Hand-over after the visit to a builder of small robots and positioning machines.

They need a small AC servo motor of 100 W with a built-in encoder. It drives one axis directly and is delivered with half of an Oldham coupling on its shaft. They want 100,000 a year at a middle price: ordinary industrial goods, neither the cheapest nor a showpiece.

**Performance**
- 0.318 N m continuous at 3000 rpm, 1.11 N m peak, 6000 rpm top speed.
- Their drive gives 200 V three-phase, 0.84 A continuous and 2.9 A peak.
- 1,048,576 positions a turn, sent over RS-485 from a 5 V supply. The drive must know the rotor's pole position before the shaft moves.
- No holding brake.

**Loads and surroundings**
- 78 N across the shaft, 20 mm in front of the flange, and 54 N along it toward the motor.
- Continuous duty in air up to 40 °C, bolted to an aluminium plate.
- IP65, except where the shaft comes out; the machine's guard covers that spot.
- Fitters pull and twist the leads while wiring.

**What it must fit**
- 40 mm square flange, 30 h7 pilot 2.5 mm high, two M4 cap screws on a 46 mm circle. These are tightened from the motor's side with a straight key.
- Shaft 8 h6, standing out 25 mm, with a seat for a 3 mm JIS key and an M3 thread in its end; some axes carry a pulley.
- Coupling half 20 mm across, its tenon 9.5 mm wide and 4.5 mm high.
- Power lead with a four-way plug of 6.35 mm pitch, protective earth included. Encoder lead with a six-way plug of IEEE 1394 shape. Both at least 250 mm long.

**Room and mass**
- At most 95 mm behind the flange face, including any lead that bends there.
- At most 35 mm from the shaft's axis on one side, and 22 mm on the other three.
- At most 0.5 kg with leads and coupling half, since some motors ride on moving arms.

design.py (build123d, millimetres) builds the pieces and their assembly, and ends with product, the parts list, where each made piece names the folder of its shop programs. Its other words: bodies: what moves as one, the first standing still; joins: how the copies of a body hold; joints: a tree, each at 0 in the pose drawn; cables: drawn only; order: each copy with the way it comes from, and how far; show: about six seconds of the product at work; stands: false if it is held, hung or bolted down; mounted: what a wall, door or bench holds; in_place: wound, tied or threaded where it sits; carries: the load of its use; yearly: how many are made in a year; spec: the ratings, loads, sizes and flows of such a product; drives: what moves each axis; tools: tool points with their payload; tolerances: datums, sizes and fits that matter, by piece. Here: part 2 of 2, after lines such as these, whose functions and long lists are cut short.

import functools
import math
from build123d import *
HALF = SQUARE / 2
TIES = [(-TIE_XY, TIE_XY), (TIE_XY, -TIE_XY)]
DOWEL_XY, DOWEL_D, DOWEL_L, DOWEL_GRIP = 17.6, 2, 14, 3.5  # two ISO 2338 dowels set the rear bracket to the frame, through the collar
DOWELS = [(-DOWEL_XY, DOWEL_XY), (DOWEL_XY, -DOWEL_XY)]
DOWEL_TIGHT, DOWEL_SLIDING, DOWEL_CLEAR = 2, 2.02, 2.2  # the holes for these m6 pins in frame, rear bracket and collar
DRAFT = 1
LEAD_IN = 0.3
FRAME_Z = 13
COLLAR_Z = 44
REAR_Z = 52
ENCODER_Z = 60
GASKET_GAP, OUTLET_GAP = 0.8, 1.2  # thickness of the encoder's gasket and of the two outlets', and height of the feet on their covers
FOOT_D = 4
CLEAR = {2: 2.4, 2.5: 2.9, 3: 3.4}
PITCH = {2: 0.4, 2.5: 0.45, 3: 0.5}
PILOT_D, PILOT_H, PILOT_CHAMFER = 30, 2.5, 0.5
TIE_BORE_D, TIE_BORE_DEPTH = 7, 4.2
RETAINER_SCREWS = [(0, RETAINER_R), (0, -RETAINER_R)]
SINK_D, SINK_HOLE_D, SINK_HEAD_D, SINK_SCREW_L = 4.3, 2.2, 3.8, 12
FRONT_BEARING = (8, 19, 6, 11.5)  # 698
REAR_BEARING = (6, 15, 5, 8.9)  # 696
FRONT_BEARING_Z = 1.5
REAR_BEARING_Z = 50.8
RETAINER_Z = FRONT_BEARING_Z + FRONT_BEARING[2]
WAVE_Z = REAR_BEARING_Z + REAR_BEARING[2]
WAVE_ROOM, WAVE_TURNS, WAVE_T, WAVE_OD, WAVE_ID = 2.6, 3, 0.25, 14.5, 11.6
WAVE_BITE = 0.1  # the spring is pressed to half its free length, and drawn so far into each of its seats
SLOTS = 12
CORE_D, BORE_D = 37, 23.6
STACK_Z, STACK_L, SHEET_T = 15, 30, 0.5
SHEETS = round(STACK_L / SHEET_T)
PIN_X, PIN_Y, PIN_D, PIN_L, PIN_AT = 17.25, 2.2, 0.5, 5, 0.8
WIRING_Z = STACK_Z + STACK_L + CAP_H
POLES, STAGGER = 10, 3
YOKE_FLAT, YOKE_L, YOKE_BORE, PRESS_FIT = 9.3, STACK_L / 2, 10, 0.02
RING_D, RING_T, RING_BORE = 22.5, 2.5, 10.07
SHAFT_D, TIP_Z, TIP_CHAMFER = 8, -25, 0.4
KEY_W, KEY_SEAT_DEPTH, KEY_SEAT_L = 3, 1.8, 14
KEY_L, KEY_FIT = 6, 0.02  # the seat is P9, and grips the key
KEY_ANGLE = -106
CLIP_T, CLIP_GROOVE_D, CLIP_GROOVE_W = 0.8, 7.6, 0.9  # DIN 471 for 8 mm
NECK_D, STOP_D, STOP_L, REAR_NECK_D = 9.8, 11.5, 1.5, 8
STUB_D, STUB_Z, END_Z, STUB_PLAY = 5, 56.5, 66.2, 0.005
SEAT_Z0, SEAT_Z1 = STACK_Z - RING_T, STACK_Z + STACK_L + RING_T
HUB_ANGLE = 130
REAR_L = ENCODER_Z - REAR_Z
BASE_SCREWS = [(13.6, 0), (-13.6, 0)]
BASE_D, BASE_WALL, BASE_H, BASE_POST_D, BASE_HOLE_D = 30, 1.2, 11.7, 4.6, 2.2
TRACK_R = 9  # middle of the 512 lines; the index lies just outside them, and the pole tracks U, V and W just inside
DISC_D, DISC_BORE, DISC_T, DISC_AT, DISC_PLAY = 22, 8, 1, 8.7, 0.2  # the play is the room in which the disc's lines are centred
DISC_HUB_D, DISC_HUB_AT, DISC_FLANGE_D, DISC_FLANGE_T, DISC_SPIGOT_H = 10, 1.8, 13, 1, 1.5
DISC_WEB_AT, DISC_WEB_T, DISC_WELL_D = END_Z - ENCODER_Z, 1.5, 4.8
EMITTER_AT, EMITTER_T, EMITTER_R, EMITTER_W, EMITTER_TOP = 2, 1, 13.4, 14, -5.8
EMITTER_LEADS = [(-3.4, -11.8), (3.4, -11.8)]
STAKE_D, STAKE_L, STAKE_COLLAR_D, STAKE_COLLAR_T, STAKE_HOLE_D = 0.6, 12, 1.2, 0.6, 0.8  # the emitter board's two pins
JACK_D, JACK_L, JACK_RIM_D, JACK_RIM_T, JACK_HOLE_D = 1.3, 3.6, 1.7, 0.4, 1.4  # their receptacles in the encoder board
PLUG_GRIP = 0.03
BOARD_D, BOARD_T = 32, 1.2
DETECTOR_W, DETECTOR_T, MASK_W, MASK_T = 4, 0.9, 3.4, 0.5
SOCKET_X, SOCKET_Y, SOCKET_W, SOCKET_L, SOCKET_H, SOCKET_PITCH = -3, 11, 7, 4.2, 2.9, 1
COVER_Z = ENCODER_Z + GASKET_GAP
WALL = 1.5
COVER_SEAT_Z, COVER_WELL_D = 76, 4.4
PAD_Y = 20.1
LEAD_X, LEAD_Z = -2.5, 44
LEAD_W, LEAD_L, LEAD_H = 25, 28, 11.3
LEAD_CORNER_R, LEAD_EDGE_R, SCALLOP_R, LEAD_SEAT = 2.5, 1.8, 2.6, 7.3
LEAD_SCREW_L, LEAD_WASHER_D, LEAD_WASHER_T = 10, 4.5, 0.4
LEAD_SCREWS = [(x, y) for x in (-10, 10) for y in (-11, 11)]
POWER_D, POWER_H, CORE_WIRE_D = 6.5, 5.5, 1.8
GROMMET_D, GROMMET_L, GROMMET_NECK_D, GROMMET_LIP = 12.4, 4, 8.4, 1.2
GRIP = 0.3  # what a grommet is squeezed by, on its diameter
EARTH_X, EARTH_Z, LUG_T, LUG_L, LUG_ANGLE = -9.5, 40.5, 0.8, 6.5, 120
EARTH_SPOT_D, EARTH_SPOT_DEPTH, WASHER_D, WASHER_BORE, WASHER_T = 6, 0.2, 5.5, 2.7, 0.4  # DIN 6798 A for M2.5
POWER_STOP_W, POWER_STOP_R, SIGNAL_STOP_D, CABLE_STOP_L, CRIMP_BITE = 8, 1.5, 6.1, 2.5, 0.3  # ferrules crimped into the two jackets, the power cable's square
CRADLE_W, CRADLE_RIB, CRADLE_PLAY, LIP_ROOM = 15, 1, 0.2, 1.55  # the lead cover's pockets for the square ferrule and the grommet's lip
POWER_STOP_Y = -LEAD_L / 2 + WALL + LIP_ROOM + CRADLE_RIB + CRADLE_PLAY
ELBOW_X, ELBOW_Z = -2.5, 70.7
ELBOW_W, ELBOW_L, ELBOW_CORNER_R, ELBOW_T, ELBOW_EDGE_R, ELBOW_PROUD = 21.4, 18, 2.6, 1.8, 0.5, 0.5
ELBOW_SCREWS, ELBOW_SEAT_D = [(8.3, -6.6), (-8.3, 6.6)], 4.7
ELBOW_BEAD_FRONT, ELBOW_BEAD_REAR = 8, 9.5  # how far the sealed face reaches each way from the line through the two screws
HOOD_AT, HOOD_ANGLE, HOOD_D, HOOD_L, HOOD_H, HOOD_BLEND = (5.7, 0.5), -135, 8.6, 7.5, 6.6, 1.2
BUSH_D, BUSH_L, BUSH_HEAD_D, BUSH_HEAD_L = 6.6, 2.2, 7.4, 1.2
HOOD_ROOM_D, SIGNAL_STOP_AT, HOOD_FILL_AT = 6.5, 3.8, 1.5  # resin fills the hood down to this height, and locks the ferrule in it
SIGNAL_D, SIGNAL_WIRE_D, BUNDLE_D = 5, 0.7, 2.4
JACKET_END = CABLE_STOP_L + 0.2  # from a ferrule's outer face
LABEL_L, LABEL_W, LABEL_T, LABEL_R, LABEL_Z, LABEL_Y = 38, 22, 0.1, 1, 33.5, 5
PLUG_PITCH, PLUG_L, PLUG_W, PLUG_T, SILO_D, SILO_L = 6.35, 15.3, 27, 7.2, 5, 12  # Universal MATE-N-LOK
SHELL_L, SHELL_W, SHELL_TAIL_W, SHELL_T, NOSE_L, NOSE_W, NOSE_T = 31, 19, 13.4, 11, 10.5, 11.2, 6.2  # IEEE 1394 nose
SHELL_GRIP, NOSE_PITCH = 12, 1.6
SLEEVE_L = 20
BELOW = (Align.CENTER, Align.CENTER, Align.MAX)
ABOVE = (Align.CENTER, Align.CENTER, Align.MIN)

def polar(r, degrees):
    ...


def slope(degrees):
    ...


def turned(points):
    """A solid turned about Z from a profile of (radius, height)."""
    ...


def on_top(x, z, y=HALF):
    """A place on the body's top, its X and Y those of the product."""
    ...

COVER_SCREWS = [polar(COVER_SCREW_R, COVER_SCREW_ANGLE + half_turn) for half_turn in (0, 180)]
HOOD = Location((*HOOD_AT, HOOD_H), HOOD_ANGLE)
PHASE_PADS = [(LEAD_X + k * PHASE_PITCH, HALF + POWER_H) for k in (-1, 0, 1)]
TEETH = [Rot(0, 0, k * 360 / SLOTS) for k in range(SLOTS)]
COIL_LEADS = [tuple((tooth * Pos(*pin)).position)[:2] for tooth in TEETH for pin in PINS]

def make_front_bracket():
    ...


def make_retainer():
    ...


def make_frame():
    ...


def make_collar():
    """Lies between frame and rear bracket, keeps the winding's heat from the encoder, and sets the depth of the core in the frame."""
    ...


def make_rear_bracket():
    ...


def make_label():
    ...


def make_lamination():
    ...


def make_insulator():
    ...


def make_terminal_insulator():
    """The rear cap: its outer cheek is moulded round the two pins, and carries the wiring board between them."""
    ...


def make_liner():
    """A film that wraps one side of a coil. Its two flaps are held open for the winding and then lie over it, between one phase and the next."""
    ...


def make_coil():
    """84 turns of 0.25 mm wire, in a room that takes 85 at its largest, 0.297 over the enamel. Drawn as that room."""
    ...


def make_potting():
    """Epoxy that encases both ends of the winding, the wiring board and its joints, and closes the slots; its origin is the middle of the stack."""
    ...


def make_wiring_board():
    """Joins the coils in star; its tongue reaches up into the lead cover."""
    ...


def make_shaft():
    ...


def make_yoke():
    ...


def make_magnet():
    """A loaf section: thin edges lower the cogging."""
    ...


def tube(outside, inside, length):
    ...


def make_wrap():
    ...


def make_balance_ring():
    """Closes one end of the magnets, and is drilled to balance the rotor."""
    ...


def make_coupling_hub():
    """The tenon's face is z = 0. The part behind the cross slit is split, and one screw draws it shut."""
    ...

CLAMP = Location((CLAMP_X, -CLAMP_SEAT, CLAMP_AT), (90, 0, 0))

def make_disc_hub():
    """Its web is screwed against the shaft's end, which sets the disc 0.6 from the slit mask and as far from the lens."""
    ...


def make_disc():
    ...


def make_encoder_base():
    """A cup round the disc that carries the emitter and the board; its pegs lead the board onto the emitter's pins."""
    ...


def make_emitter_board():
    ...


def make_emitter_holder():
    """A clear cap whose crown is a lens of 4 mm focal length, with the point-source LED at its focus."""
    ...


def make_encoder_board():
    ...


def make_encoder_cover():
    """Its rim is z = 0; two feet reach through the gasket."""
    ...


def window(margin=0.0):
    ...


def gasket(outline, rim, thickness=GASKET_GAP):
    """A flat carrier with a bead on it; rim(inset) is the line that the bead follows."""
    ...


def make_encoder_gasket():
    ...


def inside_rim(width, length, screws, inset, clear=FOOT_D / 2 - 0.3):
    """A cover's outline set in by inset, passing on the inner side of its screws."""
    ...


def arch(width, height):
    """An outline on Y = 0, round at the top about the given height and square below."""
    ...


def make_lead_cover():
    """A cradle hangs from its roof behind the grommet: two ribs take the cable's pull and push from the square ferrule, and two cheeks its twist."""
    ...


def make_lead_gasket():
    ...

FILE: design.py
def make_grommet():
    """Seals the power cable in the lead cover's front wall, whose face is y = 0."""
    r = GROMMET_D / 2
    with BuildPart() as part:
        with BuildSketch(Plane.XY.offset(POWER_H)) as dome:
            Polygon((0, 0), (0, -GROMMET_L), (r - 0.6, -GROMMET_L), (r, 0), align=None)
            fillet(dome.vertices().group_by(Axis.Y)[0].sort_by(Axis.X)[-1], 1.6)
        revolve(axis=Axis((0, 0, POWER_H), (0, 1, 0)))
        extrude(arch(GROMMET_NECK_D, POWER_H), -WALL - 0.2)
        with Locations((0, WALL + 0.2 + GROMMET_LIP / 2, 0)):
            Box(GROMMET_NECK_D + 2, GROMMET_LIP, LEAD_H - WALL - 0.1, align=ABOVE)
        split(bisect_by=Plane.XY.offset(OUTLET_GAP), keep=Keep.TOP)
        with Locations(Location((0, 0, POWER_H), (90, 0, 0))):
            Hole(POWER_D / 2)
    return part.part


def hood(d, length, floor, blend=0.0):
    """A round-backed hood along X, with a ball at its heel and drafted sides down to the floor, into which they may blend."""
    foot, level = d / 2 + (HOOD_H - floor) * slope(DRAFT), floor - HOOD_H
    with BuildPart() as part:
        with BuildSketch(Plane.YZ) as half:
            with BuildLine():
                skirt = [(0, level - 1), (foot + 1.1 * blend, level - 1), (foot + 1.1 * blend, level)] if blend else [(0, level)]
                Polyline((0, d / 2), *skirt, (foot, level), (d / 2, 0))
                RadiusArc((d / 2, 0), (0, d / 2), -d / 2)
            make_face()
            if blend:
                fillet(half.vertices().sort_by_distance((foot, level))[0], blend)
        revolve(axis=Axis.Z, revolution_arc=180)
        extrude(half.sketch, length, dir=(1, 0, 0))
        extrude(Rot(0, 0, 180) * half.sketch, length, dir=(1, 0, 0))
    return part.part


def hood_room():
    return HOOD * hood(HOOD_ROOM_D, HOOD_L - BUSH_L, 0)


def make_elbow():
    top = OUTLET_GAP + ELBOW_T
    with BuildSketch(Plane.XY.offset(OUTLET_GAP)) as outline:
        RectangleRounded(ELBOW_W, ELBOW_L, ELBOW_CORNER_R)
    with BuildPart() as part:
        add(HOOD * hood(HOOD_D, HOOD_L, top, HOOD_BLEND))
        extrude(outline.sketch, 2 * HOOD_H, taper=DRAFT, mode=Mode.INTERSECT)
        plate = extrude(outline.sketch, ELBOW_T, taper=DRAFT, mode=Mode.PRIVATE)
        add(plate.fillet(ELBOW_EDGE_R, plate.edges().group_by(Axis.Z)[-1]))
        add(hood_room(), mode=Mode.SUBTRACT)
        with Locations(BUSH):
            Cylinder((BUSH_D - GRIP) / 2, BUSH_L, align=BELOW, mode=Mode.SUBTRACT)
        with Locations(*[(x, y, top) for x, y in ELBOW_SCREWS]):  # a level seat for each head, cut through the blend
            Cylinder(ELBOW_SEAT_D / 2, HOOD_H, align=ABOVE, mode=Mode.SUBTRACT)
        with Locations(*ELBOW_SCREWS):
            Cylinder(FOOT_D / 2, OUTLET_GAP, align=ABOVE)
            Hole(CLEAR[2] / 2)
    return part.part


def make_elbow_potting():
    """Epoxy poured into the hood round the jacket's end, its ferrule and the cores."""
    with BuildPart() as part:
        add(hood_room())
        split(bisect_by=Plane.XY.offset(HOOD_FILL_AT))
        with Locations(SIGNAL_STOP):
            Cylinder(SIGNAL_STOP_D / 2, CABLE_STOP_L, align=ABOVE, mode=Mode.SUBTRACT)
            Cylinder(SIGNAL_D / 2, 2 * JACKET_END, mode=Mode.SUBTRACT)
        bend = HOOD * Edge.make_spline([place for place, _ in HOOD_BEND], [way for _, way in HOOD_BEND])
        sweep(Plane(bend @ 0, z_dir=bend % 0) * Face(Wire.make_circle(BUNDLE_D / 2)), bend, mode=Mode.SUBTRACT)
    return part.part


BUSH = HOOD * Location((HOOD_L, 0, 0), (0, 90, 0))
SIGNAL_STOP = HOOD * Location((SIGNAL_STOP_AT, 0, 0), (0, -90, 0))
HOOD_BEND = [((SIGNAL_STOP_AT - JACKET_END, 0, 0), (-1, 0, 0)), ((-1.1, -0.8, -2.5), (0, 0, -1)), ((1, -1.6, -5.9), (0.6, 0, -0.8))]  # the cores' way down through the hood, and out over the window: place, heading


def elbow_rim(inset):
    """The elbow's outline set in by inset, passing inside its screws and across the two corners that have none, where the plate would bow off the bead."""
    x, y = ELBOW_SCREWS[0]
    with BuildSketch() as sketch:
        add(inside_rim(ELBOW_W, ELBOW_L, ELBOW_SCREWS, inset))
        with Locations(Rot(0, 0, math.degrees(math.atan2(y, x))) * Pos(0, inset - ELBOW_BEAD_FRONT)):
            Rectangle(2 * ELBOW_W, ELBOW_BEAD_FRONT + ELBOW_BEAD_REAR - 2 * inset, align=(Align.CENTER, Align.MIN), mode=Mode.INTERSECT)
        fillet(sketch.vertices(Select.LAST), ELBOW_CORNER_R - inset)
    return sketch.sketch


def make_elbow_gasket():
    with BuildSketch() as outline:
        RectangleRounded(ELBOW_W + 2 * ELBOW_PROUD, ELBOW_L + 2 * ELBOW_PROUD, ELBOW_CORNER_R + ELBOW_PROUD)
        with Locations(*ELBOW_SCREWS):
            Circle(FOOT_D / 2, mode=Mode.SUBTRACT)
        add(window(0.2), mode=Mode.SUBTRACT)
    return gasket(outline.sketch, elbow_rim, OUTLET_GAP)


def make_bush():
    """Seals the encoder cable in the elbow's mouth."""
    bore, r, head = SIGNAL_D / 2, BUSH_D / 2, BUSH_HEAD_D / 2
    return turned([(bore, -BUSH_L), (r, -BUSH_L), (r, 0), (head, 0), (head, BUSH_HEAD_L), (bore, BUSH_HEAD_L)])


# ---------------------------------------------------------------- Bought parts

def cap_screw(size, length):
    """ISO 4762."""
    head, key = {2.5: (4.5, 2), 3: (5.5, 2.5)}[size]
    with BuildPart() as part:
        add(turned([(0, -length), (size * 0.38, -length), (size / 2, size * 0.12 - length), (size / 2, 0), (head / 2, 0), (head / 2, size * 0.9), (head * 0.45, size), (0, size)]))
        with BuildSketch(Plane.XY.offset(size)):
            RegularPolygon(key / 2, 6, major_radius=False)
        extrude(amount=-size * 0.55, mode=Mode.SUBTRACT)
    return part.part


def cross_recess(head, depth):
    with BuildPart() as part:
        with BuildSketch(Plane.XZ):
            Polygon((-head * 0.28, 0), (-head * 0.08, -depth), (head * 0.08, -depth), (head * 0.28, 0), align=None)
        extrude(amount=head * 0.06, both=True)
        add(part.part.rotate(Axis.Z, 90))
    return part.part


def pan_screw(size, length):
    """ISO 7045, and the thread-forming screw of the same head."""
    head, high = {2: (4, 1.6), 2.2: (4.2, 1.8), 2.5: (5, 2.1)}[size]
    with BuildPart() as part:
        add(turned([(0, -length), (size * 0.38, -length), (size / 2, size * 0.12 - length), (size / 2, 0), (head / 2, 0), (head / 2, high), (0, high)]))
        fillet(part.edges().group_by(Axis.Z)[-1], high * 0.55)
        with Locations((0, 0, high)):
            add(cross_recess(head, high * 0.7), mode=Mode.SUBTRACT)
    return part.part


def make_retainer_screw():
    """ISO 7046, M2."""
    cone = SINK_HEAD_D / 2 - 1
    with BuildPart() as part:
        add(turned([(0, -SINK_SCREW_L), (0.76, -SINK_SCREW_L), (1, 0.24 - SINK_SCREW_L), (1, -cone), (SINK_HEAD_D / 2, 0), (0, 0)]))
        add(cross_recess(SINK_HEAD_D, 1), mode=Mode.SUBTRACT)
    return part.part


def inner_ring(bore, outside, width, land):
    c, mid = LEAD_IN, width / 2
    return turned([(bore / 2 + c, 0), (land / 2, 0), (land / 2, mid - 1), (land / 2 - 0.5, mid), (land / 2, mid + 1), (land / 2, width), (bore / 2 + c, width), (bore / 2, width - c), (bore / 2, c)])


def outer_ring(bore, outside, width, land):
    """With its balls and its two seals, which lie below the faces, as one solid."""
    r, lip, seal, c = outside / 2, land / 2 + 0.02, outside / 2 - 1.3, LEAD_IN
    return turned([(lip, c), (seal, c), (seal, 0), (r - c, 0), (r, c), (r, width - c), (r - c, width), (seal, width), (seal, width - c), (lip, width - c),
                   (lip, width / 2 + 1), (lip - 0.5, width / 2), (lip, width / 2 - 1)])


def make_circlip():
    """DIN 471, 8 x 0.8."""
    r = CLIP_GROOVE_D / 2
    with BuildPart() as part:
        with BuildSketch():
            with Locations((-0.3, 0)):
                Circle(r + 1.2)
            with Locations((r + 1.4, 1.5), (r + 1.4, -1.5)):
                Circle(1.3)
                Circle(0.6, mode=Mode.SUBTRACT)
            Circle(r, mode=Mode.SUBTRACT)
            with Locations((2 * r, 0)):
                Rectangle(4 * r, 0.8, mode=Mode.SUBTRACT)
        extrude(amount=CLIP_T)
    return part.part


def make_wave_spring():
    """Its turns lie crest to crest, each drawn as a closed ring of three waves."""
    pitch = (WAVE_ROOM + 2 * WAVE_BITE - WAVE_T / 4) / WAVE_TURNS
    rise = (pitch - WAVE_T * 3 / 4) / 2
    with BuildPart() as part:
        for k in range(WAVE_TURNS):
            inset = 0.03 * (k % 2)
            rims = [Edge.make_spline([(*polar(r, a + 60 * k + 15), k * pitch + rise * (1 + math.cos(math.radians(3 * a + 45)))) for a in range(0, 360, 15)], periodic=True, parameters=list(range(25)))
                    for r in (WAVE_ID / 2 + inset, WAVE_OD / 2 - inset)]
            add(Solid.extrude(Face.make_surface_from_curves(*rims), (0, 0, WAVE_T)))
    return part.part


def make_lead_screw():
    """ISO 7045, M2, with a captive washer."""
    with BuildPart() as part:
        add(pan_screw(2, LEAD_SCREW_L))
        Cylinder(LEAD_WASHER_D / 2, LEAD_WASHER_T, align=BELOW)
    return part.part


def pin(d, length, point):
    """A round pin from z = 0, chamfered by point at both ends."""
    with BuildPart() as part:
        Cylinder(d / 2, length, align=ABOVE)
        chamfer(part.edges().filter_by(GeomType.CIRCLE), point)
    return part.part


def make_terminal_pin():
    return pin(PIN_D, PIN_L, 0.15)


def make_emitter_pin():
    """Its collar stands on z = 0."""
    with BuildPart() as part:
        with Locations((0, 0, -EMITTER_T - 0.2)):
            add(pin(STAKE_D, STAKE_L, STAKE_D / 3))
        Cylinder(STAKE_COLLAR_D / 2, STAKE_COLLAR_T, align=ABOVE)
    return part.part


def make_receptacle():
    """Its rim lies under the board, with a funnel for the pin. The spring fingers inside are drawn as a tight bore."""
    bore, rim, body, top = (STAKE_D - PLUG_GRIP) / 2, JACK_RIM_D / 2, JACK_D / 2, JACK_L - JACK_RIM_T
    return turned([(bore, 0), (bore + JACK_RIM_T, -JACK_RIM_T), (rim, -JACK_RIM_T), (rim, 0), (body, 0), (body, top), (0, top), (0, top - 0.3), (bore, top - 0.3)])


def make_power_stop():
    with BuildPart() as part:
        with BuildSketch():
            RectangleRounded(POWER_STOP_W, POWER_STOP_W, POWER_STOP_R)
            Circle((POWER_D - CRIMP_BITE) / 2, mode=Mode.SUBTRACT)
        extrude(amount=CABLE_STOP_L)
    return part.part


def make_earth_washer():
    """Its teeth are twisted, and bite into lug and frame; drawn flat."""
    with BuildPart() as part:
        add(tube(WASHER_D, WASHER_BORE, WASHER_T))
        with PolarLocations(WASHER_D / 2, 9):
            Box(1.4, 0.4, 2 * WASHER_T + 1, mode=Mode.SUBTRACT)
    return part.part


def make_key():
    with BuildPart() as part:
        with BuildSketch(Plane.YZ):
            SlotOverall(KEY_L, KEY_W, rotation=90)
        extrude(amount=KEY_W)
    return part.part


def block(length, width, height):
    with BuildPart() as part:
        Box(length, width, height, align=ABOVE)
    return part.part


def make_socket():
    """Five ways at 1 mm, side entry; its mouth faces +Y."""
    with BuildPart() as part:
        Box(SOCKET_W, SOCKET_L, SOCKET_H, align=ABOVE)
        with Locations((0, 0.6, 0.5)):
            Box(SOCKET_W - 1.2, SOCKET_L - 1.2, SOCKET_H - 1, align=ABOVE, mode=Mode.SUBTRACT)
    return part.part


def make_lead_plug():
    with BuildPart() as part:
        with Locations((0, 0.6, 0.5)):
            Box(SOCKET_W - 1.2 + PLUG_GRIP, SOCKET_L - 1.2, SOCKET_H - 1, align=ABOVE)
        with Locations((0, SOCKET_L / 2 + 0.6, 0.1)):
            Box(SOCKET_W, 1.2, SOCKET_H - 0.1, align=ABOVE)
    return part.part


def make_lug():
    with BuildPart() as part:
        with BuildSketch():
            Circle(2.5)
            with Locations((0, -LUG_L / 2)):
                Rectangle(2.2, LUG_L)
            Circle(1.35, mode=Mode.SUBTRACT)
        extrude(amount=LUG_T)
        with Locations(Location((0, -LUG_L, 1.45), (90, 0, 0))):
            Cylinder(1.4, 3.4, align=BELOW)
            Cylinder(CORE_WIRE_D / 2, 3, align=BELOW, mode=Mode.SUBTRACT)
    return part.part


PLUG_WAYS = [(k - 1.5) * PLUG_PITCH for k in range(4)]


def make_power_plug():
    """The wires enter at x = 0; the four silos point to -X."""
    with BuildPart() as part:
        with Locations((-PLUG_L / 2, 0)):
            Box(PLUG_L, PLUG_W, PLUG_T)
        fillet(part.edges().filter_by(Axis.X), 0.6)
        with Locations(*[(0, y * PLUG_W / 2, z * PLUG_T / 2) for y in (-1, 1) for z in (-1, 1)]):  # shallow panels along both edges
            Box(26.4, 11, 0.4, mode=Mode.SUBTRACT)
        with Locations((-1.2, 0)):  # finger grips
            Box(2.4, 14, PLUG_T + 6)
        with BuildSketch(Plane.YZ.offset(-PLUG_L)):
            with Locations(*[(y, 0) for y in PLUG_WAYS]):
                Circle(SILO_D / 2)
        extrude(amount=-SILO_L)
        with BuildSketch(Plane.YZ):
            with Locations(*[(y, 0) for y in PLUG_WAYS]):
                Circle(SILO_D / 2 - 0.7)
        extrude(amount=-PLUG_L - SILO_L, mode=Mode.SUBTRACT)
        with BuildSketch():  # a latch on each side rocks on its stem
            edge = PLUG_W / 2
            Polygon((-13.6, edge - 0.5), (-12.4, edge - 0.5), (-12.4, edge + 1.8), (-5.6, edge + 1.8), (-5.2, edge + 4.2), (-6.4, edge + 4.2), (-7, edge + 3.6),
                    (-23.4, edge + 3.6), (-23.4, edge + 2), (-22, edge + 0.9), (-20.6, edge + 0.9), (-20.6, edge + 1.4), (-13.6, edge + 1.4), align=None)
            mirror(about=Plane.XZ)
        extrude(amount=PLUG_T / 2 - 0.8, both=True)
        with Locations((-10.8, 0, PLUG_T / 2 - 0.4)):  # the gate's pip
            Sphere(0.8)
    return part.part


def make_contact():
    """A crimped pin, along -X, without its lances."""
    with BuildPart() as part:
        with BuildSketch():
            Polygon((-7, CORE_WIRE_D / 2), (-3, CORE_WIRE_D / 2), (-3, SILO_D / 2 - 0.7), (-14, SILO_D / 2 - 0.7), (-15, 1.05), (-25, 1.05), (-26, 0.4), (-26, 0), (-7, 0), align=None)
        revolve(axis=Axis.X)
    return part.part


def make_signal_plug():
    """The cable enters at x = 0; the nose points to -X."""
    tail, wide = SHELL_TAIL_W / 2, SHELL_W / 2
    with BuildPart() as part:
        with BuildSketch():
            Polygon((0, 0), (0, tail), (-7, tail), (-7.6, tail - 0.8), (-13, tail - 0.8), (-16.4, wide), (-SHELL_L, wide), (-SHELL_L, 0), align=None)
            mirror(about=Plane.XZ)
        extrude(amount=SHELL_T / 2, both=True)
        chamfer(part.edges().group_by(Axis.Z)[0] + part.edges().group_by(Axis.Z)[-1], 0.4)
        with BuildSketch():  # release buttons and latch arms
            Polygon((-14, tail - 1), (-7.8, tail - 1), (-7.6, wide - 1.1), (-8.6, wide - 0.7), (-13.4, tail + 0.2), align=None)
            with Locations(*[(-8.7 - k, wide - 0.9 - 0.4 * k) for k in range(4)]):
                Circle(0.4)
            with Locations((-SHELL_L - 2, wide - 1.5)):
                Rectangle(5, 2.2)
            mirror(about=Plane.XZ)
        extrude(amount=SHELL_T / 4, both=True)
        with Locations(*[(x, side * y, z) for x, y in ((-3, tail), (-23.5, wide)) for side in (-1, 1) for z in (-SHELL_T / 2, SHELL_T / 2)]):  # windows of the shell's catches
            Box(2.2, 2, 5, mode=Mode.SUBTRACT)
        for side in (-1, 1):
            with BuildSketch(Plane.XY.offset(side * SHELL_T / 2)):
                with Locations((-22.5, 0)):
                    RectangleRounded(7, 13.6, 1)
            extrude(amount=0.6, both=True, mode=Mode.SUBTRACT)
        with Locations(Rot(0, 90, 0)):
            Cylinder(SIGNAL_D / 2, SHELL_GRIP, align=BELOW, mode=Mode.SUBTRACT)
        with Locations((-(SHELL_GRIP + SHELL_L) / 2, 0, 0)):  # room for the cores
            Box(SHELL_L - SHELL_GRIP, NOSE_W - 2, SIGNAL_D + 0.4, mode=Mode.SUBTRACT)
    return part.part


def make_signal_nose():
    with BuildPart() as part:
        with BuildSketch(Plane.YZ) as shield:
            Rectangle(NOSE_W, NOSE_T)
            chamfer(shield.vertices().group_by(Axis.X)[-1], 1.6)
        extrude(amount=-NOSE_L)
        with Locations((-NOSE_L, -0.5, 0)):
            Box(14, NOSE_W - 4.4, 1.8, mode=Mode.SUBTRACT)
    return part.part


def make_sleeve():
    """Shrunk over the end of the jacket and the four cores, along Z; a bead of its adhesive stands out on the jacket."""
    jacket, cores = POWER_D / 2, CORE_WIRE_D * 1.25
    return turned([(jacket, -1.2), (jacket + 0.35, -0.9), (jacket + 0.35, 0), (jacket + 0.6, 0), (jacket + 0.6, 11), (jacket + 0.3, 12.5), (cores + 0.6, 14.5), (cores + 0.4, SLEEVE_L), (cores, SLEEVE_L), (cores, 14), (jacket, 11)])


def make_twist_tie():
    """A flat band with a wire along its middle, drawn round the six passes of cable."""
    corners = [(-12.4, 2.4), (-6.4, -9), (3.4, -11.2), (12.2, 4), (1, 16)]
    with BuildPart() as part:
        for thick, wide in ((0.4, 3.6), (0.8, 0.9)):
            with BuildSketch() as band:
                Polygon(*corners, align=None)
                fillet(band.vertices(), 3.4)
                inside = band.sketch
                offset(amount=thick)
                add(inside, mode=Mode.SUBTRACT)
            extrude(amount=wide / 2, both=True)
    return part.part


# ---------------------------------------------------------------- Places in the product

MOTOR = Plane(origin=(0, 0, HALF), x_dir=(-1, 0, 0), z_dir=(0, 1, 0)).location
FORWARD = Rot(180, 0, 0)


def at(z, x=0, y=0, turn=0):
    return MOTOR * Location((x, y, z), turn)


STACK = at(STACK_Z + STACK_L / 2)
SHAFT = at(0, turn=KEY_ANGLE)
HUB = at(TIP_Z, turn=HUB_ANGLE)
ROWS = [at(STACK_Z + k * YOKE_L, turn=k * STAGGER) for k in range(2)]
BOARD_Z = ENCODER_Z + BASE_H
SOCKET = at(BOARD_Z + BOARD_T, SOCKET_X, SOCKET_Y)
LEAD = MOTOR * on_top(LEAD_X, LEAD_Z)
LUG = MOTOR * on_top(EARTH_X, EARTH_Z, HALF - EARTH_SPOT_DEPTH + WASHER_T) * Rot(0, 0, -LUG_ANGLE)
POWER_STOP = LEAD * Location((0, POWER_STOP_Y, POWER_H), (-90, 0, 0))
ELBOW = MOTOR * on_top(ELBOW_X, ELBOW_Z, PAD_Y)
POWER_PLUG = Location((-78, -21, 112), (65, 14, 6))
SIGNAL_PLUG = Location((-56, 7.6, 111.7), (75, 21, 8))
SLEEVE = Plane(origin=(-39, 2.5, 103), z_dir=(-16.4, -11, 5)).location
TIE = Location((-25.5, 20.5, 88), (152, 44, -10))

# The middle lines of the two coiled cables, between their outlets and their plugs
POWER_COIL = [(1, 17.5, 48), (-4.5, 11.5, 54.5), (-14, 9.5, 65.5), (-22.5, 12, 75.5), (-30.5, 15, 86), (-38, 15.5, 96.5), (-44.5, 17, 105), (-49, 21.5, 112.5),
              (-50, 30, 116), (-47.5, 39.5, 114), (-43, 43.5, 107), (-38.5, 41, 98), (-32, 33.5, 89.5), (-24.5, 27, 82.5), (-17.5, 23.5, 73.5), (-10, 21, 66),
              (-1, 17.5, 64.5), (4.5, 13.5, 71), (3.5, 11.5, 80), (-5, 12, 87), (-21.5, 12.5, 94), (-30.5, 8.5, 99)]
SIGNAL_COIL = [(-2.5, 62, 46.5), (-10.5, 60, 45.5), (-16.5, 57.5, 46), (-22.5, 52.5, 49), (-25, 45.5, 54),  # behind the lead cover and round its corner
               (-23.5, 29.5, 66), (-27, 24.5, 76.5), (-31.5, 22.5, 85), (-39, 22, 93.5),
               (-47, 25, 100), (-52.5, 32.5, 106.5), (-51.5, 43.5, 111), (-45.5, 50, 111.5), (-38.5, 50.5, 108), (-31.5, 43, 100.5), (-28.5, 30.5, 93.5),
               (-24, 18, 87), (-16, 5.5, 81), (-5.5, -1, 77), (4, 0, 75), (10, 8, 76), (8.5, 18, 79.5), (-1, 23.5, 84.5), (-19.5, 21, 94), (-33.5, 16.5, 104),
               (-44.5, 12, 110)]
# The slack of the phase cores and of the earth core under the lead cover, and the loop that lets the elbow be held aside while its lead is plugged in
PHASE_BOWS = [(5.6, -0.6, 7), (0, -0.6, 8.4), (-5.6, -0.6, 7)]
EARTH_LOOP = [(-3, -3.4, 2.8), (-5.4, 0.2, 1.9), (-2.8, 2, 1.65)]
SERVICE_LOOP = [((-6.4, 17, 72.8), (0, 0, 1), (1, 0, 0)), ((-6.6, 12.4, 79.2), (0, -1, 0), (1, 0, 0)), ((-3.6, 9, 79.3), (1, 0, 0), (0, 1, 0)),
                ((-1.2, 12.4, 79.2), (0, 1, 0), (-1, 0, 0)), ((-3, 17, 76.7), (0, 0, -1), (-1, 0, 0))]  # place, heading, across


def spot(place, point, way):
    """A cable's point and heading, given in the coordinates of a place."""
    start = (place * Pos(*point)).position
    return ["housing", list(start), list(((place * Pos(*point) * Pos(*way)).position - start).normalized())]


def cable(d, finish, first, points, last):
    """From the spots first to the spots last, heading at each free point from the one before to the one after."""
    line = [Vector(p) for p in (first[-1][1], *points, last[0][1])]
    free = [["housing", list(b), list(((b - a).normalized() + (c - b).normalized()).normalized())] for a, b, c in zip(line, line[1:], line[2:])]
    return {"d": d, "finish": finish, "through": [*first, *free, *last]}


def cables():
    runs = [cable(POWER_D, "black plastic", [spot(POWER_STOP, (0, 0, JACKET_END), (0, 0, -1)), spot(LEAD, (0, -LEAD_L / 2 - GROMMET_L, POWER_H), (0, -1, 0))], POWER_COIL,
                  [spot(SLEEVE, (0, 0, z), (0, 0, 1)) for z in (0, 10.5)]),
            cable(SIGNAL_D, "black plastic", [spot(ELBOW * SIGNAL_STOP, (0, 0, JACKET_END), (0, 0, -1)), spot(ELBOW * BUSH, (0, 0, BUSH_HEAD_L), (0, 0, 1))], SIGNAL_COIL,
                  [spot(SIGNAL_PLUG, (x, 0, 0), (-1, 0, 0)) for x in (0, -SHELL_GRIP)])]
    lay = CORE_WIRE_D * 0.71
    ends = [([(LEAD * Pos(*bow)).position], [spot(MOTOR, (x, y, WIRING_Z), (0, 0, 1))]) for bow, (x, y) in zip(PHASE_BOWS, PHASE_PADS)]
    ends.append(([(LEAD * Pos(*point)).position for point in EARTH_LOOP], [spot(LUG, (0, y - LUG_L, 1.45), (0, 1, 0)) for y in (0, 3)]))
    across = SLEEVE * Plane(origin=(0, 0, 0), x_dir=(SLEEVE.inverse() * POWER_PLUG).z_axis.direction.project_to_plane(Plane.XY), z_dir=(0, 0, 1)).location
    for colour, way, end, inside, outside in zip(("#e8463c", "white", "#2468d8", "#6cc48a"), PLUG_WAYS, ends, (0, -90, 180, 90), (-90, 0, 180, 90)):
        runs.append(cable(CORE_WIRE_D, f"{colour} plastic", [spot(POWER_STOP, (*polar(lay, inside), z), (0, 0, 1)) for z in (JACKET_END, JACKET_END + CRADLE_RIB)], *end))
        runs.append(cable(CORE_WIRE_D, f"{colour} plastic", [spot(across, (*polar(lay, outside), z), (0, 0, 1)) for z in (10.5, SLEEVE_L)], [],
                          [spot(POWER_PLUG, (0, way * 0.93, 0), (-1, way / 24, 0)), *[spot(POWER_PLUG, (x, way, 0), (-1, 0, 0)) for x in (-3, -7)]]))
    down = [ELBOW * HOOD * Plane(origin=place, z_dir=way, x_dir=(0, 1, 0)).location for place, way in HOOD_BEND]
    loop = [MOTOR * Plane(origin=place, z_dir=way, x_dir=side).location for place, way, side in SERVICE_LOOP]
    for k, colour in enumerate(("red", "black", "grey", "blue", "white")):  # 5 V, 0 V, shield and the data pair
        x, y = polar(0.6, k * 72)
        runs.append(cable(SIGNAL_WIRE_D, f"{colour} plastic", [spot(place, (x, y, 0), (0, 0, 1)) for place in (*down, *loop)], [],
                          [spot(SOCKET, ((k - 2) * SOCKET_PITCH, SOCKET_L / 2 + 1.2, SOCKET_H / 2), (0, -1, 0))]))
        runs.append(cable(SIGNAL_WIRE_D, f"{colour} plastic", [spot(SIGNAL_PLUG, (-SHELL_GRIP, x, y), (-1, 0, 0))], [], [spot(SIGNAL_PLUG, (-SHELL_L, (k - 2) * NOSE_PITCH, 0), (-1, 0, 0))]))
    return runs


if __name__ == "__main__":
    lamination, insulator, terminal_insulator, liner, coil = make_lamination(), make_insulator(), make_terminal_insulator(), make_liner(), make_coil()
    dowel, terminal_pin, emitter_pin, receptacle = pin(DOWEL_D, DOWEL_L, 0.2), make_terminal_pin(), make_emitter_pin(), make_receptacle()
    yoke, magnet, balance_ring, contact = make_yoke(), make_magnet(), make_balance_ring(), make_contact()
    bracket_screw, retainer_screw, lead_screw = cap_screw(3, 55), make_retainer_screw(), make_lead_screw()
    board_screw, cover_screw, elbow_screw = pan_screw(2, 16), pan_screw(2, 20), pan_screw(2.2, 8)
    assembly = Compound(children=[
        at(FRAME_Z) * make_frame(),  # Frame-1
        at(0) * make_front_bracket(),  # Front bracket-1
        at(COLLAR_Z) * make_collar(),  # Stator collar-1
        at(REAR_Z) * make_rear_bracket(),  # Rear bracket-1

        *[at(COLLAR_Z - DOWEL_GRIP, x, y) * dowel for x, y in DOWELS],  # Dowel
        *[at(TIE_BORE_DEPTH, x, y) * FORWARD * bracket_screw for x, y in TIES],  # Bracket screw
        MOTOR * Plane(origin=(-HALF, LABEL_Y, LABEL_Z), x_dir=(0, 0, 1), z_dir=(-1, 0, 0)).location * make_label(),  # Rating label-1
        *[at(STACK_Z + k * SHEET_T) * tooth * lamination for tooth in TEETH for k in range(SHEETS)],  # Stator lamination
        *[at(STACK_Z) * tooth * FORWARD * insulator for tooth in TEETH],  # Tooth insulator
        *[at(STACK_Z + STACK_L) * tooth * terminal_insulator for tooth in TEETH],  # Terminal insulator
        *[at(STACK_Z + STACK_L + PIN_AT, x, y) * terminal_pin for x, y in COIL_LEADS],  # Terminal pin
        *[STACK * tooth * side * liner for tooth in TEETH for side in (FORWARD, Pos())],  # Slot liner
        *[STACK * tooth * coil for tooth in TEETH],  # Stator coil
        STACK * make_potting(),  # Stator potting-1
        at(WIRING_Z) * make_wiring_board(),  # Wiring board-1
        SHAFT * make_shaft(),  # Shaft-1
        *[row * yoke for row in ROWS],  # Rotor yoke
        *[row * Rot(0, 0, k * 360 / POLES) * magnet for row in ROWS for k in range(POLES)],  # Rotor magnet
        at(STACK_Z) * make_wrap(),  # Rotor wrap-1
        *[at(z) * balance_ring for z in (SEAT_Z0, SEAT_Z1 - RING_T)],  # Balance ring
        at(FRONT_BEARING_Z) * inner_ring(*FRONT_BEARING),  # Front bearing inner ring-1
        at(FRONT_BEARING_Z) * outer_ring(*FRONT_BEARING),  # Front bearing outer ring-1
        at(REAR_BEARING_Z) * inner_ring(*REAR_BEARING),  # Rear bearing inner ring-1
        at(REAR_BEARING_Z) * outer_ring(*REAR_BEARING),  # Rear bearing outer ring-1
        at(FRONT_BEARING_Z - CLIP_T) * make_circlip(),  # Circlip-1
        at(RETAINER_Z) * make_retainer(),  # Bearing retainer-1
        *[at((SINK_D - SINK_HEAD_D) / 2 - PILOT_H, x, y, 25) * FORWARD * retainer_screw for x, y in RETAINER_SCREWS],  # Retainer screw
        at(WAVE_Z - WAVE_BITE) * make_wave_spring(),  # Wave spring-1
        SHAFT * Pos(SHAFT_D / 2 - KEY_SEAT_DEPTH, 0, TIP_Z + KEY_SEAT_L - KEY_L / 2) * make_key(),  # Key-1
        HUB * make_coupling_hub(),  # Coupling hub-1
        HUB * CLAMP * cap_screw(2.5, 8),  # Hub screw-1
        at(ENCODER_Z) * make_encoder_base(),  # Encoder base-1
        at(ENCODER_Z + EMITTER_AT) * make_emitter_board(),  # Emitter board-1
        *[at(ENCODER_Z + EMITTER_AT + EMITTER_T, x, y) * emitter_pin for x, y in EMITTER_LEADS],  # Emitter pin
        at(ENCODER_Z + EMITTER_AT + EMITTER_T, 0, -TRACK_R) * make_emitter_holder(),  # Emitter holder-1
        at(ENCODER_Z) * make_disc_hub(),  # Disc hub-1
        at(ENCODER_Z + DISC_AT) * make_disc(),  # Encoder disc-1
        at(END_Z + DISC_WEB_T) * cap_screw(2.5, 6),  # Disc screw-1
        at(BOARD_Z) * make_encoder_board(),  # Encoder board-1
        at(BOARD_Z - DETECTOR_T, 0, -TRACK_R) * block(DETECTOR_W, DETECTOR_W, DETECTOR_T),  # Encoder detector-1
        at(BOARD_Z - DETECTOR_T - MASK_T, 0, -TRACK_R) * block(MASK_W, MASK_W, MASK_T),  # Slit mask-1
        *[at(BOARD_Z, x, y) * receptacle for x, y in EMITTER_LEADS],  # Emitter receptacle
        SOCKET * make_socket(),  # Encoder socket-1
        SOCKET * make_lead_plug(),  # Encoder lead plug-1
        *[at(BOARD_Z + BOARD_T, x, y) * board_screw for x, y in BASE_SCREWS],  # Board screw
        at(ENCODER_Z) * make_encoder_gasket(),  # Encoder gasket-1
        at(COVER_Z) * make_encoder_cover(),  # Encoder cover-1
        *[at(COVER_SEAT_Z, x, y) * cover_screw for x, y in COVER_SCREWS],  # Cover screw
        ELBOW * make_elbow_gasket(),  # Elbow gasket-1
        ELBOW * make_elbow(),  # Cable elbow-1
        ELBOW * BUSH * make_bush(),  # Encoder grommet-1
        ELBOW * SIGNAL_STOP * tube(SIGNAL_STOP_D, SIGNAL_D - CRIMP_BITE, CABLE_STOP_L),  # Encoder cable stop-1
        ELBOW * make_elbow_potting(),  # Elbow potting-1
        *[ELBOW * Pos(x, y, OUTLET_GAP + ELBOW_T) * elbow_screw for x, y in ELBOW_SCREWS],  # Elbow screw
        LUG * Pos(0, 0, -WASHER_T) * make_earth_washer(),  # Earth washer-1
        LUG * make_lug(),  # Earth lug-1
        LUG * Pos(0, 0, LUG_T) * pan_screw(2.5, 4),  # Earth screw-1
        LEAD * make_lead_gasket(),  # Lead gasket-1
        LEAD * Pos(0, -LEAD_L / 2, 0) * make_grommet(),  # Power grommet-1
        POWER_STOP * make_power_stop(),  # Power cable stop-1
        LEAD * make_lead_cover(),  # Lead cover-1
        *[LEAD * Pos(x, y, LEAD_SEAT + LEAD_WASHER_T) * lead_screw for x, y in LEAD_SCREWS],  # Lead cover screw
        SLEEVE * make_sleeve(),  # Cable sleeve-1
        POWER_PLUG * make_power_plug(),  # Power plug-1
        *[POWER_PLUG * Pos(0, y, 0) * contact for y in PLUG_WAYS],  # Power contact
        SIGNAL_PLUG * make_signal_plug(),  # Encoder plug-1
        SIGNAL_PLUG * Pos(-SHELL_L, 0, 0) * make_signal_nose(),  # Encoder plug nose-1
        TIE * make_twist_tie(),  # Twist tie-1
    ])


def copies(name, count, first=1):
    return [f"{name}-{k}" for k in range(first, first + count)]


def made(folder, material, finish, **more):
    return {"folder": folder, "material": material, "finish": finish, **more}


def bought(name, material, finish, **more):
    return {"bought": name, "material": material, "finish": finish, **more}


def put(names, way, travel):
    return {"put": [names] if isinstance(names, str) else names, "from": list(way), "travel": travel}


def heading(place, way):
    return spot(place, (0, 0, 0), way)[2]


FRONT, REAR, UP = (0, -1, 0), (0, 1, 0), (0, 0, 1)
STACKS = [copies("Stator lamination", SHEETS, 1 + k * SHEETS) for k in range(SLOTS)]
MAGNETS = copies("Rotor magnet", 2 * POLES)


def tooth_steps(k):
    """The die locks one segment's sheets into a stack, which is then capped, lined and wound."""
    place = MOTOR * TEETH[k]
    return {"group": f"tooth {k + 1}", "steps": [
        {"put": STACKS[k][:1]}, *[put(sheet, REAR, 2) for sheet in STACKS[k][1:]],
        put(f"Tooth insulator-{k + 1}", FRONT, 4), put(f"Terminal insulator-{k + 1}", REAR, 4), put(copies("Terminal pin", 2, 2 * k + 1), REAR, 4),
        put(f"Slot liner-{2 * k + 1}", heading(place, (0, -1, 0)), 6), put(f"Slot liner-{2 * k + 2}", heading(place, (0, 1, 0)), 6),
        {"put": [f"Stator coil-{k + 1}"], "in_place": "wound"}]}


def tooth_joins(k):
    sheets, coil, pins = STACKS[k], f"Stator coil-{k + 1}", copies("Terminal pin", 2, 2 * k + 1)
    return [*[[a, b, "press"] for a, b in zip(sheets, sheets[1:])],  # each sheet's two pegs in the pits of the next
            [sheets[SHEETS // 2], STACKS[k - 1][SHEETS // 2], "weld"],
            [sheets[SHEETS // 2], "Frame-1", "glue"],
            [sheets[0], "Stator potting-1", "glue"], [coil, "Stator potting-1", "glue"],
            *[[name, other, how] for name in pins for other, how in ((f"Terminal insulator-{k + 1}", "overmould"), (coil, "solder"), ("Wiring board-1", "solder"))],
            *[[coil, piece, "tie"] for piece in (f"Tooth insulator-{k + 1}", f"Terminal insulator-{k + 1}", *copies("Slot liner", 2, 2 * k + 1))]]


product = {
    "name": "AC servo motor, 100 W, 40 mm flange, with optical encoder",
    "yearly": 100000,
    "pieces": {
        "Frame": made("frame", "aluminium 6063-T6", "black paint"),
        "Front bracket": made("front_bracket", "aluminium A380", "aluminium", inside="black paint"),  # bright in front, black on its sides
        "Stator collar": made("collar", "PPS-GF40", "black plastic"),
        "Rear bracket": made("rear_bracket", "aluminium A380", "black paint"),
        "Rating label": made("label", "PET", "white plastic"),
        "Stator lamination": made("lamination", "electrical steel M400-50A", "steel"),
        "Tooth insulator": made("insulator", "PPS-GF40", "#d8c9a3 plastic"),
        "Terminal insulator": made("terminal_insulator", "PPS-GF40", "#d8c9a3 plastic"),
        "Slot liner": made("liner", "PET", "#f2efe4 plastic", flexible=True, set=True),
        "Wiring board": made("wiring_board", "FR4", "green"),
        "Shaft": made("shaft", "steel C45", "steel"),
        "Rotor yoke": made("yoke", "sintered steel", "steel"),  # iron with 2% copper and 0.5% carbon: it yields at 380 MPa, and the tightest fit asks 320
        "Balance ring": made("balance_ring", "brass C260", "brass"),
        "Bearing retainer": made("retainer", "steel DC01", "zinc steel"),
        "Coupling hub": made("coupling_hub", "aluminium 6061-T6", "aluminium"),
        "Encoder base": made("encoder_base", "PPS-GF40", "black plastic"),
        "Emitter board": made("emitter_board", "FR4", "green"),
        "Emitter holder": made("emitter_holder", "PC", "clear"),
        "Disc hub": made("disc_hub", "aluminium 6061-T6", "aluminium"),
        "Encoder board": made("encoder_board", "FR4", "green"),
        "Encoder gasket": made("encoder_gasket", "rubber NBR", "black rubber"),
        "Encoder cover": made("encoder_cover", "PBT-GF30 V0", "black plastic"),
        "Elbow gasket": made("elbow_gasket", "rubber NBR", "black rubber"),
        "Cable elbow": made("elbow", "PBT-GF30 V0", "black plastic"),
        "Encoder grommet": made("bush", "rubber NBR", "black rubber"),
        "Lead gasket": made("lead_gasket", "rubber NBR", "black rubber"),
        "Power grommet": made("grommet", "rubber NBR", "black rubber"),
        "Lead cover": made("lead_cover", "PBT-GF30 V0", "black plastic"),
        "Stator coil": bought("enamelled copper wire 0.25 mm, grade 2, class F, 84 turns", "copper", "copper", grams=3),
        "Stator potting": bought("epoxy potting resin, class F", "epoxy", "#5a4630 plastic", grams=8),
        "Terminal pin": bought("terminal pin 0.5 x 5, tinned", "phosphor bronze", "tin"),
        "Rotor magnet": bought("neodymium loaf magnet N42SH 5.8 x 2 x 15", "neodymium", "nickel", grams=1.13),
        "Rotor wrap": bought("glass banding tape 0.2 mm with resin", "glass fibre", "#c9c08a plastic", grams=0.8),
        "Front bearing inner ring": {"bought": "BEARING 698"},  # sealed, clearance C3: the k5 journal takes up to 0.01 of it
        "Front bearing outer ring": {"bought": "BEARING 698"},
        "Rear bearing inner ring": {"bought": "BEARING 696"},  # sealed, clearance C3
        "Rear bearing outer ring": {"bought": "BEARING 696"},
        "Circlip": bought("DIN 471 circlip 8 x 0.8", "spring steel", "blackened steel", flexible=True),
        "Wave spring": bought("crest-to-crest wave spring for a 15 mm bore, 3 turns, 5.2 free, 25 N at 2.6", "spring steel", "blackened steel", flexible=True),
        "Key": bought("JIS B 1301 parallel key 3 x 3 x 6", "steel C45", "steel"),
        "Dowel": {"bought": "ISO2338 2x14"},
        "Bracket screw": {"bought": "ISO4762 M3x55", "finish": "blackened steel"},
        "Retainer screw": bought("ISO 7046 countersunk cross-head screw M2x12 with a locking patch", "steel", "zinc steel",
                                 threads=[{"male": True, "d": 2, "pitch": PITCH[2], "from": [0, 0, -1], "to": [0, 0, -SINK_SCREW_L]}]),
        "Hub screw": {"bought": "ISO4762 M2.5x8", "finish": "blackened steel"},  # with a locking patch
        "Disc screw": {"bought": "ISO4762 M2.5x6", "finish": "blackened steel"},  # with a locking patch
        "Board screw": {"bought": "ISO7045 M2x16"},
        "Cover screw": {"bought": "ISO7045 M2x20"},
        "Lead cover screw": bought("ISO 7045 pan head screw M2x10 with a captive washer and a sealing patch on its thread", "steel", "zinc steel",
                                   threads=[{"male": True, "d": 2, "pitch": PITCH[2], "from": [0, 0, -LEAD_WASHER_T], "to": [0, 0, -LEAD_SCREW_L]}]),
        "Earth screw": {"bought": "ISO7045 M2.5x4"},
        "Elbow screw": {"bought": "TAPPING 2.2x8"},
        "Earth washer": bought("DIN 6798 A serrated lock washer 2.7", "spring steel", "zinc steel"),
        "Power cable stop": bought("crimp ferrule for 6.5 mm cable, crimped square", "copper", "tin"),
        "Encoder cable stop": bought("crimp ferrule for 5 mm cable", "copper", "tin"),
        "Elbow potting": bought("epoxy potting resin, class F", "epoxy", "#5a4630 plastic", grams=0.4),
        "Earth lug": bought("crimp ring terminal M2.5, 0.5 mm2", "copper", "tin", grams=0.3),
        "Encoder disc": bought("chrome on glass encoder disc 22 x 8 x 1, 512 lines with index, and U, V and W pole tracks of 5 periods", "glass", "clear", grams=0.8),
        "Slit mask": bought("chrome on glass reticle for 512 lines, index and three pole tracks", "glass", "clear", grams=0.02),
        "Encoder detector": bought("photodiode array with sine, cosine, index, U, V and W amplifiers, 3.3 V, optoQFN 4 x 4", "plastic", "black plastic", grams=0.05),
        "Emitter pin": bought("board-to-board pin 0.6 x 12 with a collar, gold plated", "brass", "gold"),
        "Emitter receptacle": bought("solder-in receptacle for a 0.6 mm pin, gold plated, 3 A", "brass", "gold"),
        "Encoder socket": bought("JST SH socket SM05B, 5 ways, 1 A", "PA6", "#eee6d0 plastic", grams=0.1),
        "Encoder lead plug": bought("JST SH plug SHR-05V, 5 ways, 1 A", "PA6", "white plastic", grams=0.05),
        "Cable sleeve": bought("heat-shrink sleeve 9 mm, adhesive lined", "polyolefin", "#3c3c3e plastic", grams=0.3),
        "Power plug": bought("Universal MATE-N-LOK plug housing, 4 ways, 600 V", "PA6", "#efe9da plastic", grams=4),
        "Power contact": bought("Universal MATE-N-LOK crimp pin, 13 A", "brass", "tin", grams=0.4),
        "Encoder plug": bought("IEEE 1394 latching cable plug, 6 ways", "PBT", "#92979a plastic", grams=5),
        "Encoder plug nose": bought("IEEE 1394 latching cable plug, 6 ways", "steel", "nickel", grams=2),
        "Twist tie": bought("twist tie, coated wire", "PVC", "black plastic", grams=0.3),
    },
    "bodies": {
        "housing": ["Frame-1"],
        "rotor": ["Shaft-1", *copies("Rotor yoke", 2), *MAGNETS, "Rotor wrap-1", *copies("Balance ring", 2), "Front bearing inner ring-1", "Rear bearing inner ring-1",
                  "Circlip-1", "Key-1", "Coupling hub-1", "Hub screw-1", "Disc hub-1", "Encoder disc-1", "Disc screw-1"],
    },
    "joins": [
        *[join for k in range(SLOTS) for join in tooth_joins(k)],
        ["Stator potting-1", "Stator collar-1", "glue"], ["Rating label-1", "Frame-1", "glue"], *[[name, "Frame-1", "press"] for name in copies("Dowel", 2)],
        *[[piece, "Shaft-1", "press"] for piece in (*copies("Rotor yoke", 2), "Front bearing inner ring-1", "Rear bearing inner ring-1")],
        *[[name, "Shaft-1", "glue"] for name in copies("Balance ring", 2)],
        *[[name, f"Rotor yoke-{k // POLES + 1}", "glue"] for k, name in enumerate(MAGNETS)],
        ["Rotor wrap-1", MAGNETS[0], "glue"],
        ["Circlip-1", "Shaft-1", "snap"], ["Key-1", "Shaft-1", "press"], ["Coupling hub-1", "Shaft-1", "clamp"],
        ["Encoder disc-1", "Disc hub-1", "glue"], ["Emitter holder-1", "Encoder base-1", "glue"],
        ["Encoder detector-1", "Encoder board-1", "solder"], ["Slit mask-1", "Encoder detector-1", "glue"],
        ["Encoder socket-1", "Encoder board-1", "solder"], ["Encoder grommet-1", "Cable elbow-1", "press"],
        ["Elbow potting-1", "Cable elbow-1", "glue"], ["Elbow potting-1", "Encoder cable stop-1", "glue"],
        *[[name, "Emitter board-1", "solder"] for name in copies("Emitter pin", 2)], *[[name, "Encoder board-1", "solder"] for name in copies("Emitter receptacle", 2)],
        ["Encoder lead plug-1", "Encoder socket-1", "press"],  # a friction lock that fingers part
        *[[name, "Power plug-1", "press"] for name in copies("Power contact", 4)],  # each latches in its cavity by two lances
    ],
    "joints": [{"name": "shaft", "type": "hinge", "on": "housing", "moves": "rotor", "at": [0, 0, HALF], "axis": list(FRONT)}],
    "drives": [{"joint": "shaft", "by": ["Stator potting-1", "Rotor wrap-1"], "rated": 0.318, "peak": 1.11, "speed": 36000, "brake": False}],
    "tools": [{"on": "Coupling hub-1", "at": [0, -20, HALF], "payload_kg": 8}],
    "carries": [{"on": ["Coupling hub-1"], "newtons": 78}],
    "stands": False,
    "mounted": ["Front bracket-1"],
    # Supply: both rails come from the drive in its cabinet, which also holds the fuses, safe torque off and the stop circuit.
    #   200 V three-phase, 0.84 A rated, 2.9 A peak: power plug pins 1 to 3 (13 A), 0.5 mm2 cores red, white and blue, wiring board U, V and W, four coils a phase in star.
    #   Earth: power plug pin 4, green-yellow core, lug and screw on the frame.
    #   5 V, 0.1 A, with the RS-485 data pair and the shield: encoder plug, encoder cable, lead plug and socket on the encoder board.
    #   Shield: pin 3 of that socket, a track of its own apart from 0 V, a board screw, the rear bracket, and by dowels and bracket screws the earthed frame.
    #   3.3 V, 0.08 A, from that board's regulator: controller, line driver, detector, and by two pins the emitter board's LED.
    "cables": cables(),
    "order": [
        *[tooth_steps(k) for k in range(SLOTS)],
        {"group": "core", "steps": [{"put": ["@tooth 1"]}, *[put(f"@tooth {k + 1}", REAR, 42) for k in range(1, SLOTS)]]},
        {"group": "stator", "steps": [{"put": ["@core"]}, put("Stator collar-1", REAR, 10), put("Wiring board-1", REAR, 6), {"put": ["Stator potting-1"], "in_place": "poured"}]},
        {"group": "rotor", "steps": [
            {"put": ["Shaft-1"]},
            *[put(name, FRONT, 75) for name in ("Balance ring-2", "Rotor yoke-2", "Rotor yoke-1")],
            *[put(name, heading(ROWS[k // POLES], (*polar(1, k * 360 / POLES), 0)), 5) for k, name in enumerate(MAGNETS)],
            put("Balance ring-1", FRONT, 45),
            {"put": ["Rotor wrap-1"], "in_place": "wound"},
            put("Bearing retainer-1", FRONT, 40),
            put(["Front bearing inner ring-1", "Front bearing outer ring-1"], FRONT, 40),
            put("Circlip-1", FRONT, 30),
            put(["Rear bearing inner ring-1", "Rear bearing outer ring-1"], REAR, 15),
            put("Front bracket-1", FRONT, 45),
            put(copies("Retainer screw", 2), FRONT, 15)]},
        {"group": "encoder board", "steps": [
            {"put": ["Encoder board-1"]}, put("Encoder detector-1", FRONT, 5), put("Slit mask-1", FRONT, 5), put("Encoder socket-1", REAR, 5),
            put(copies("Emitter receptacle", 2), FRONT, 6)]},
        {"group": "emitter board", "steps": [{"put": ["Emitter board-1"]}, put(copies("Emitter pin", 2), REAR, 4)]},
        {"group": "elbow", "steps": [  # the ferrule is crimped on the bench, and goes in through the mouth with its cable
            {"put": ["Cable elbow-1"]}, put("Encoder cable stop-1", heading(ELBOW * BUSH, UP), 8), put("Encoder grommet-1", heading(ELBOW * BUSH, UP), 5),
            {"put": ["Elbow potting-1"], "in_place": "poured"}]},
        {"group": "power plug", "steps": [{"put": ["Power plug-1"]}, put(copies("Power contact", 4), heading(POWER_PLUG, (1, 0, 0)), 28)]},
        {"put": ["Frame-1"]},
        put(copies("Dowel", 2), REAR, 6),
        put("@stator", REAR, 38),  # into the warm frame, until the collar seats on it
        put("@rotor", FRONT, 56),
        put("Wave spring-1", REAR, 10),
        put("Rear bracket-1", REAR, 16),  # the three seams of the body are wetted with flange sealant, which isn't drawn
        put(copies("Bracket screw", 2), FRONT, 60),
        put("Lead gasket-1", UP, 12), put("Earth washer-1", UP, 10), put("Earth lug-1", UP, 10), put("Earth screw-1", UP, 10),
        put("Power grommet-1", UP, 12), put("Power cable stop-1", UP, 12),  # both are already on the cable, and come down with it
        put("Lead cover-1", UP, 14), put(copies("Lead cover screw", 4), UP, 14),
        put("Encoder base-1", REAR, 8), put("@emitter board", REAR, 12), put("Emitter holder-1", REAR, 12),
        put("Disc hub-1", REAR, 14), put("Disc screw-1", REAR, 14),
        put("Encoder disc-1", REAR, 8),  # the shaft is turned under a camera, the disc pushed until its lines run true within 0.005, and its glue cured by light
        # The board is shifted on its pegs until the sines peak, and screwed down. The motor is then spun against a master encoder,
        # and the controller stores what run-out is left and the angle from the pole tracks to phase U.
        put("@encoder board", REAR, 6), put(copies("Board screw", 2), REAR, 18),
        put("Encoder gasket-1", REAR, 18), put("Encoder cover-1", REAR, 18), put(copies("Cover screw", 2), REAR, 28),
        put("Elbow gasket-1", UP, 5),
        put("Encoder lead plug-1", UP, 14),  # it ends the finished lead, and goes in through the window
        put("@elbow", UP, 8), put(copies("Elbow screw", 2), UP, 14),
        put("Cable sleeve-1", heading(SLEEVE, UP), 22),
        put("@power plug", heading(POWER_PLUG, (-1, 0, 0)), 10),
        put(["Encoder plug-1", "Encoder plug nose-1"], heading(SIGNAL_PLUG, (0, 0, -1)), 15),
        put("Rating label-1", (1, 0, 0), 5),
        put("Key-1", heading(SHAFT, (1, 0, 0)), 5), put("Coupling hub-1", FRONT, 16), put("Hub screw-1", heading(HUB * CLAMP, UP), 14),
        {"put": ["Twist tie-1"], "in_place": "tied"},
    ],
    "show": [{"move": {"shaft": 90}, "seconds": 0.8}, {"move": {"shaft": 180}, "seconds": 0.8}, {"move": {"shaft": -180}, "seconds": 1.4},
             {"move": {"shaft": 1080}, "seconds": 2.2}, {"move": {"shaft": 720}, "seconds": 1}],
    "tolerances": {  # the journals are drawn at JOURNAL_FIT over size, so js5 about that comes to k5 within 0.001
        "Shaft": {"general": "ISO 2768-fH", "datums": [[NECK_D / 2 - 0.6, 0, RETAINER_Z], [0, FRONT_BEARING[0] / 2, RETAINER_Z - 2]],
                  "features": [{"at": [0, SHAFT_D / 2, TIP_Z / 4], "size": "h6", "position": 0.02, "ra": 0.8},
                               {"at": [0, FRONT_BEARING[0] / 2, RETAINER_Z - 2], "size": "js5", "ra": 0.4},
                               {"at": [0, REAR_BEARING[0] / 2, REAR_BEARING_Z + 2], "size": "js5", "position": 0.01, "ra": 0.4},
                               {"at": [0, YOKE_BORE / 2, STACK_Z + YOKE_L], "size": "js5", "position": 0.01, "ra": 0.8},
                               {"at": [0, STUB_D / 2, END_Z - 2], "size": "h6", "position": 0.01, "ra": 0.8},
                               {"at": [0, STUB_D / 2 - 0.7, END_Z], "place": 0.05}]},
        "Rotor yoke": {"general": "ISO 2768-mK", "datums": [[0, YOKE_FLAT - 2, 0], [0, YOKE_BORE / 2, YOKE_L / 2]], "features": [{"at": [0, YOKE_BORE / 2, YOKE_L / 2], "size": "H6"}]},
        "Disc hub": {"general": "ISO 2768-fH", "datums": [[0, STUB_D / 2 - 0.5, DISC_WEB_AT], [0, STUB_D / 2, DISC_WEB_AT - 2]],
                     "features": [{"at": [0, STUB_D / 2, DISC_WEB_AT - 2], "size": "H7"}, {"at": [0, DISC_FLANGE_D / 2 - 1, DISC_AT], "place": 0.03}]},
        "Front bracket": {"general": "ISO 2768-mK", "datums": [[0, HALF - 2, 0], [0, PILOT_D / 2, -1]],
                          "features": [{"at": [0, PILOT_D / 2, -1], "size": "h7", "ra": 1.6},
                                       {"at": [0, FRONT_BEARING[1] / 2, RETAINER_Z - 2], "size": "H7", "position": 0.02, "ra": 0.8},
                                       {"at": [0, CORE_D / 2, FRAME_Z + 0.6], "size": "h7", "position": 0.02}]},
        "Rear bracket": {"general": "ISO 2768-mK", "datums": [[0, HALF - 0.8, 0], [0, REAR_BEARING[1] / 2, 3]],
                         "features": [{"at": [0, REAR_BEARING[1] / 2, 3], "size": "H7", "ra": 0.8}, {"at": [0, HALF - 1, REAR_L], "place": 0.05},
                                      *[{"at": [x, y, 2], "d": DOWEL_SLIDING, "size": "H7", "position": 0.02} for x, y in DOWELS]]},
        "Stator collar": {"general": "ISO 2768-mK", "datums": [[0, 0.6 - HALF, 0]], "features": [{"at": [0, 0.6 - HALF, REAR_Z - COLLAR_Z], "place": 0.05}]},
        "Frame": {"general": "ISO 2768-mK", "datums": [[0, HALF - 0.6, 0], [0, CORE_D / 2, 10]],
                  "features": [{"at": [0, CORE_D / 2, 10], "size": "H7", "ra": 1.6}, {"at": [0, HALF - 0.6, COLLAR_Z - FRAME_Z], "place": 0.05},
                               *[{"at": [x, y, COLLAR_Z - FRAME_Z - 2], "d": DOWEL_TIGHT, "size": "H7", "position": 0.02} for x, y in DOWELS]]},
    },
    # IP65 holds for the housing, not for the gap round the shaft or for the plugs
    "spec": {"grams": 410, "volts": 200, "watts": 100, "ip": 65, "rpm": 6000,  # the motor's 400 g and the hub
             "mates": [["Front bracket-1", "PCD 46"]],
             "loads": [{"joint": "shaft", "newton_metres": 1.11}, {"on": "Coupling hub-1", "newtons": 54, "way": list(REAR)}]},
}
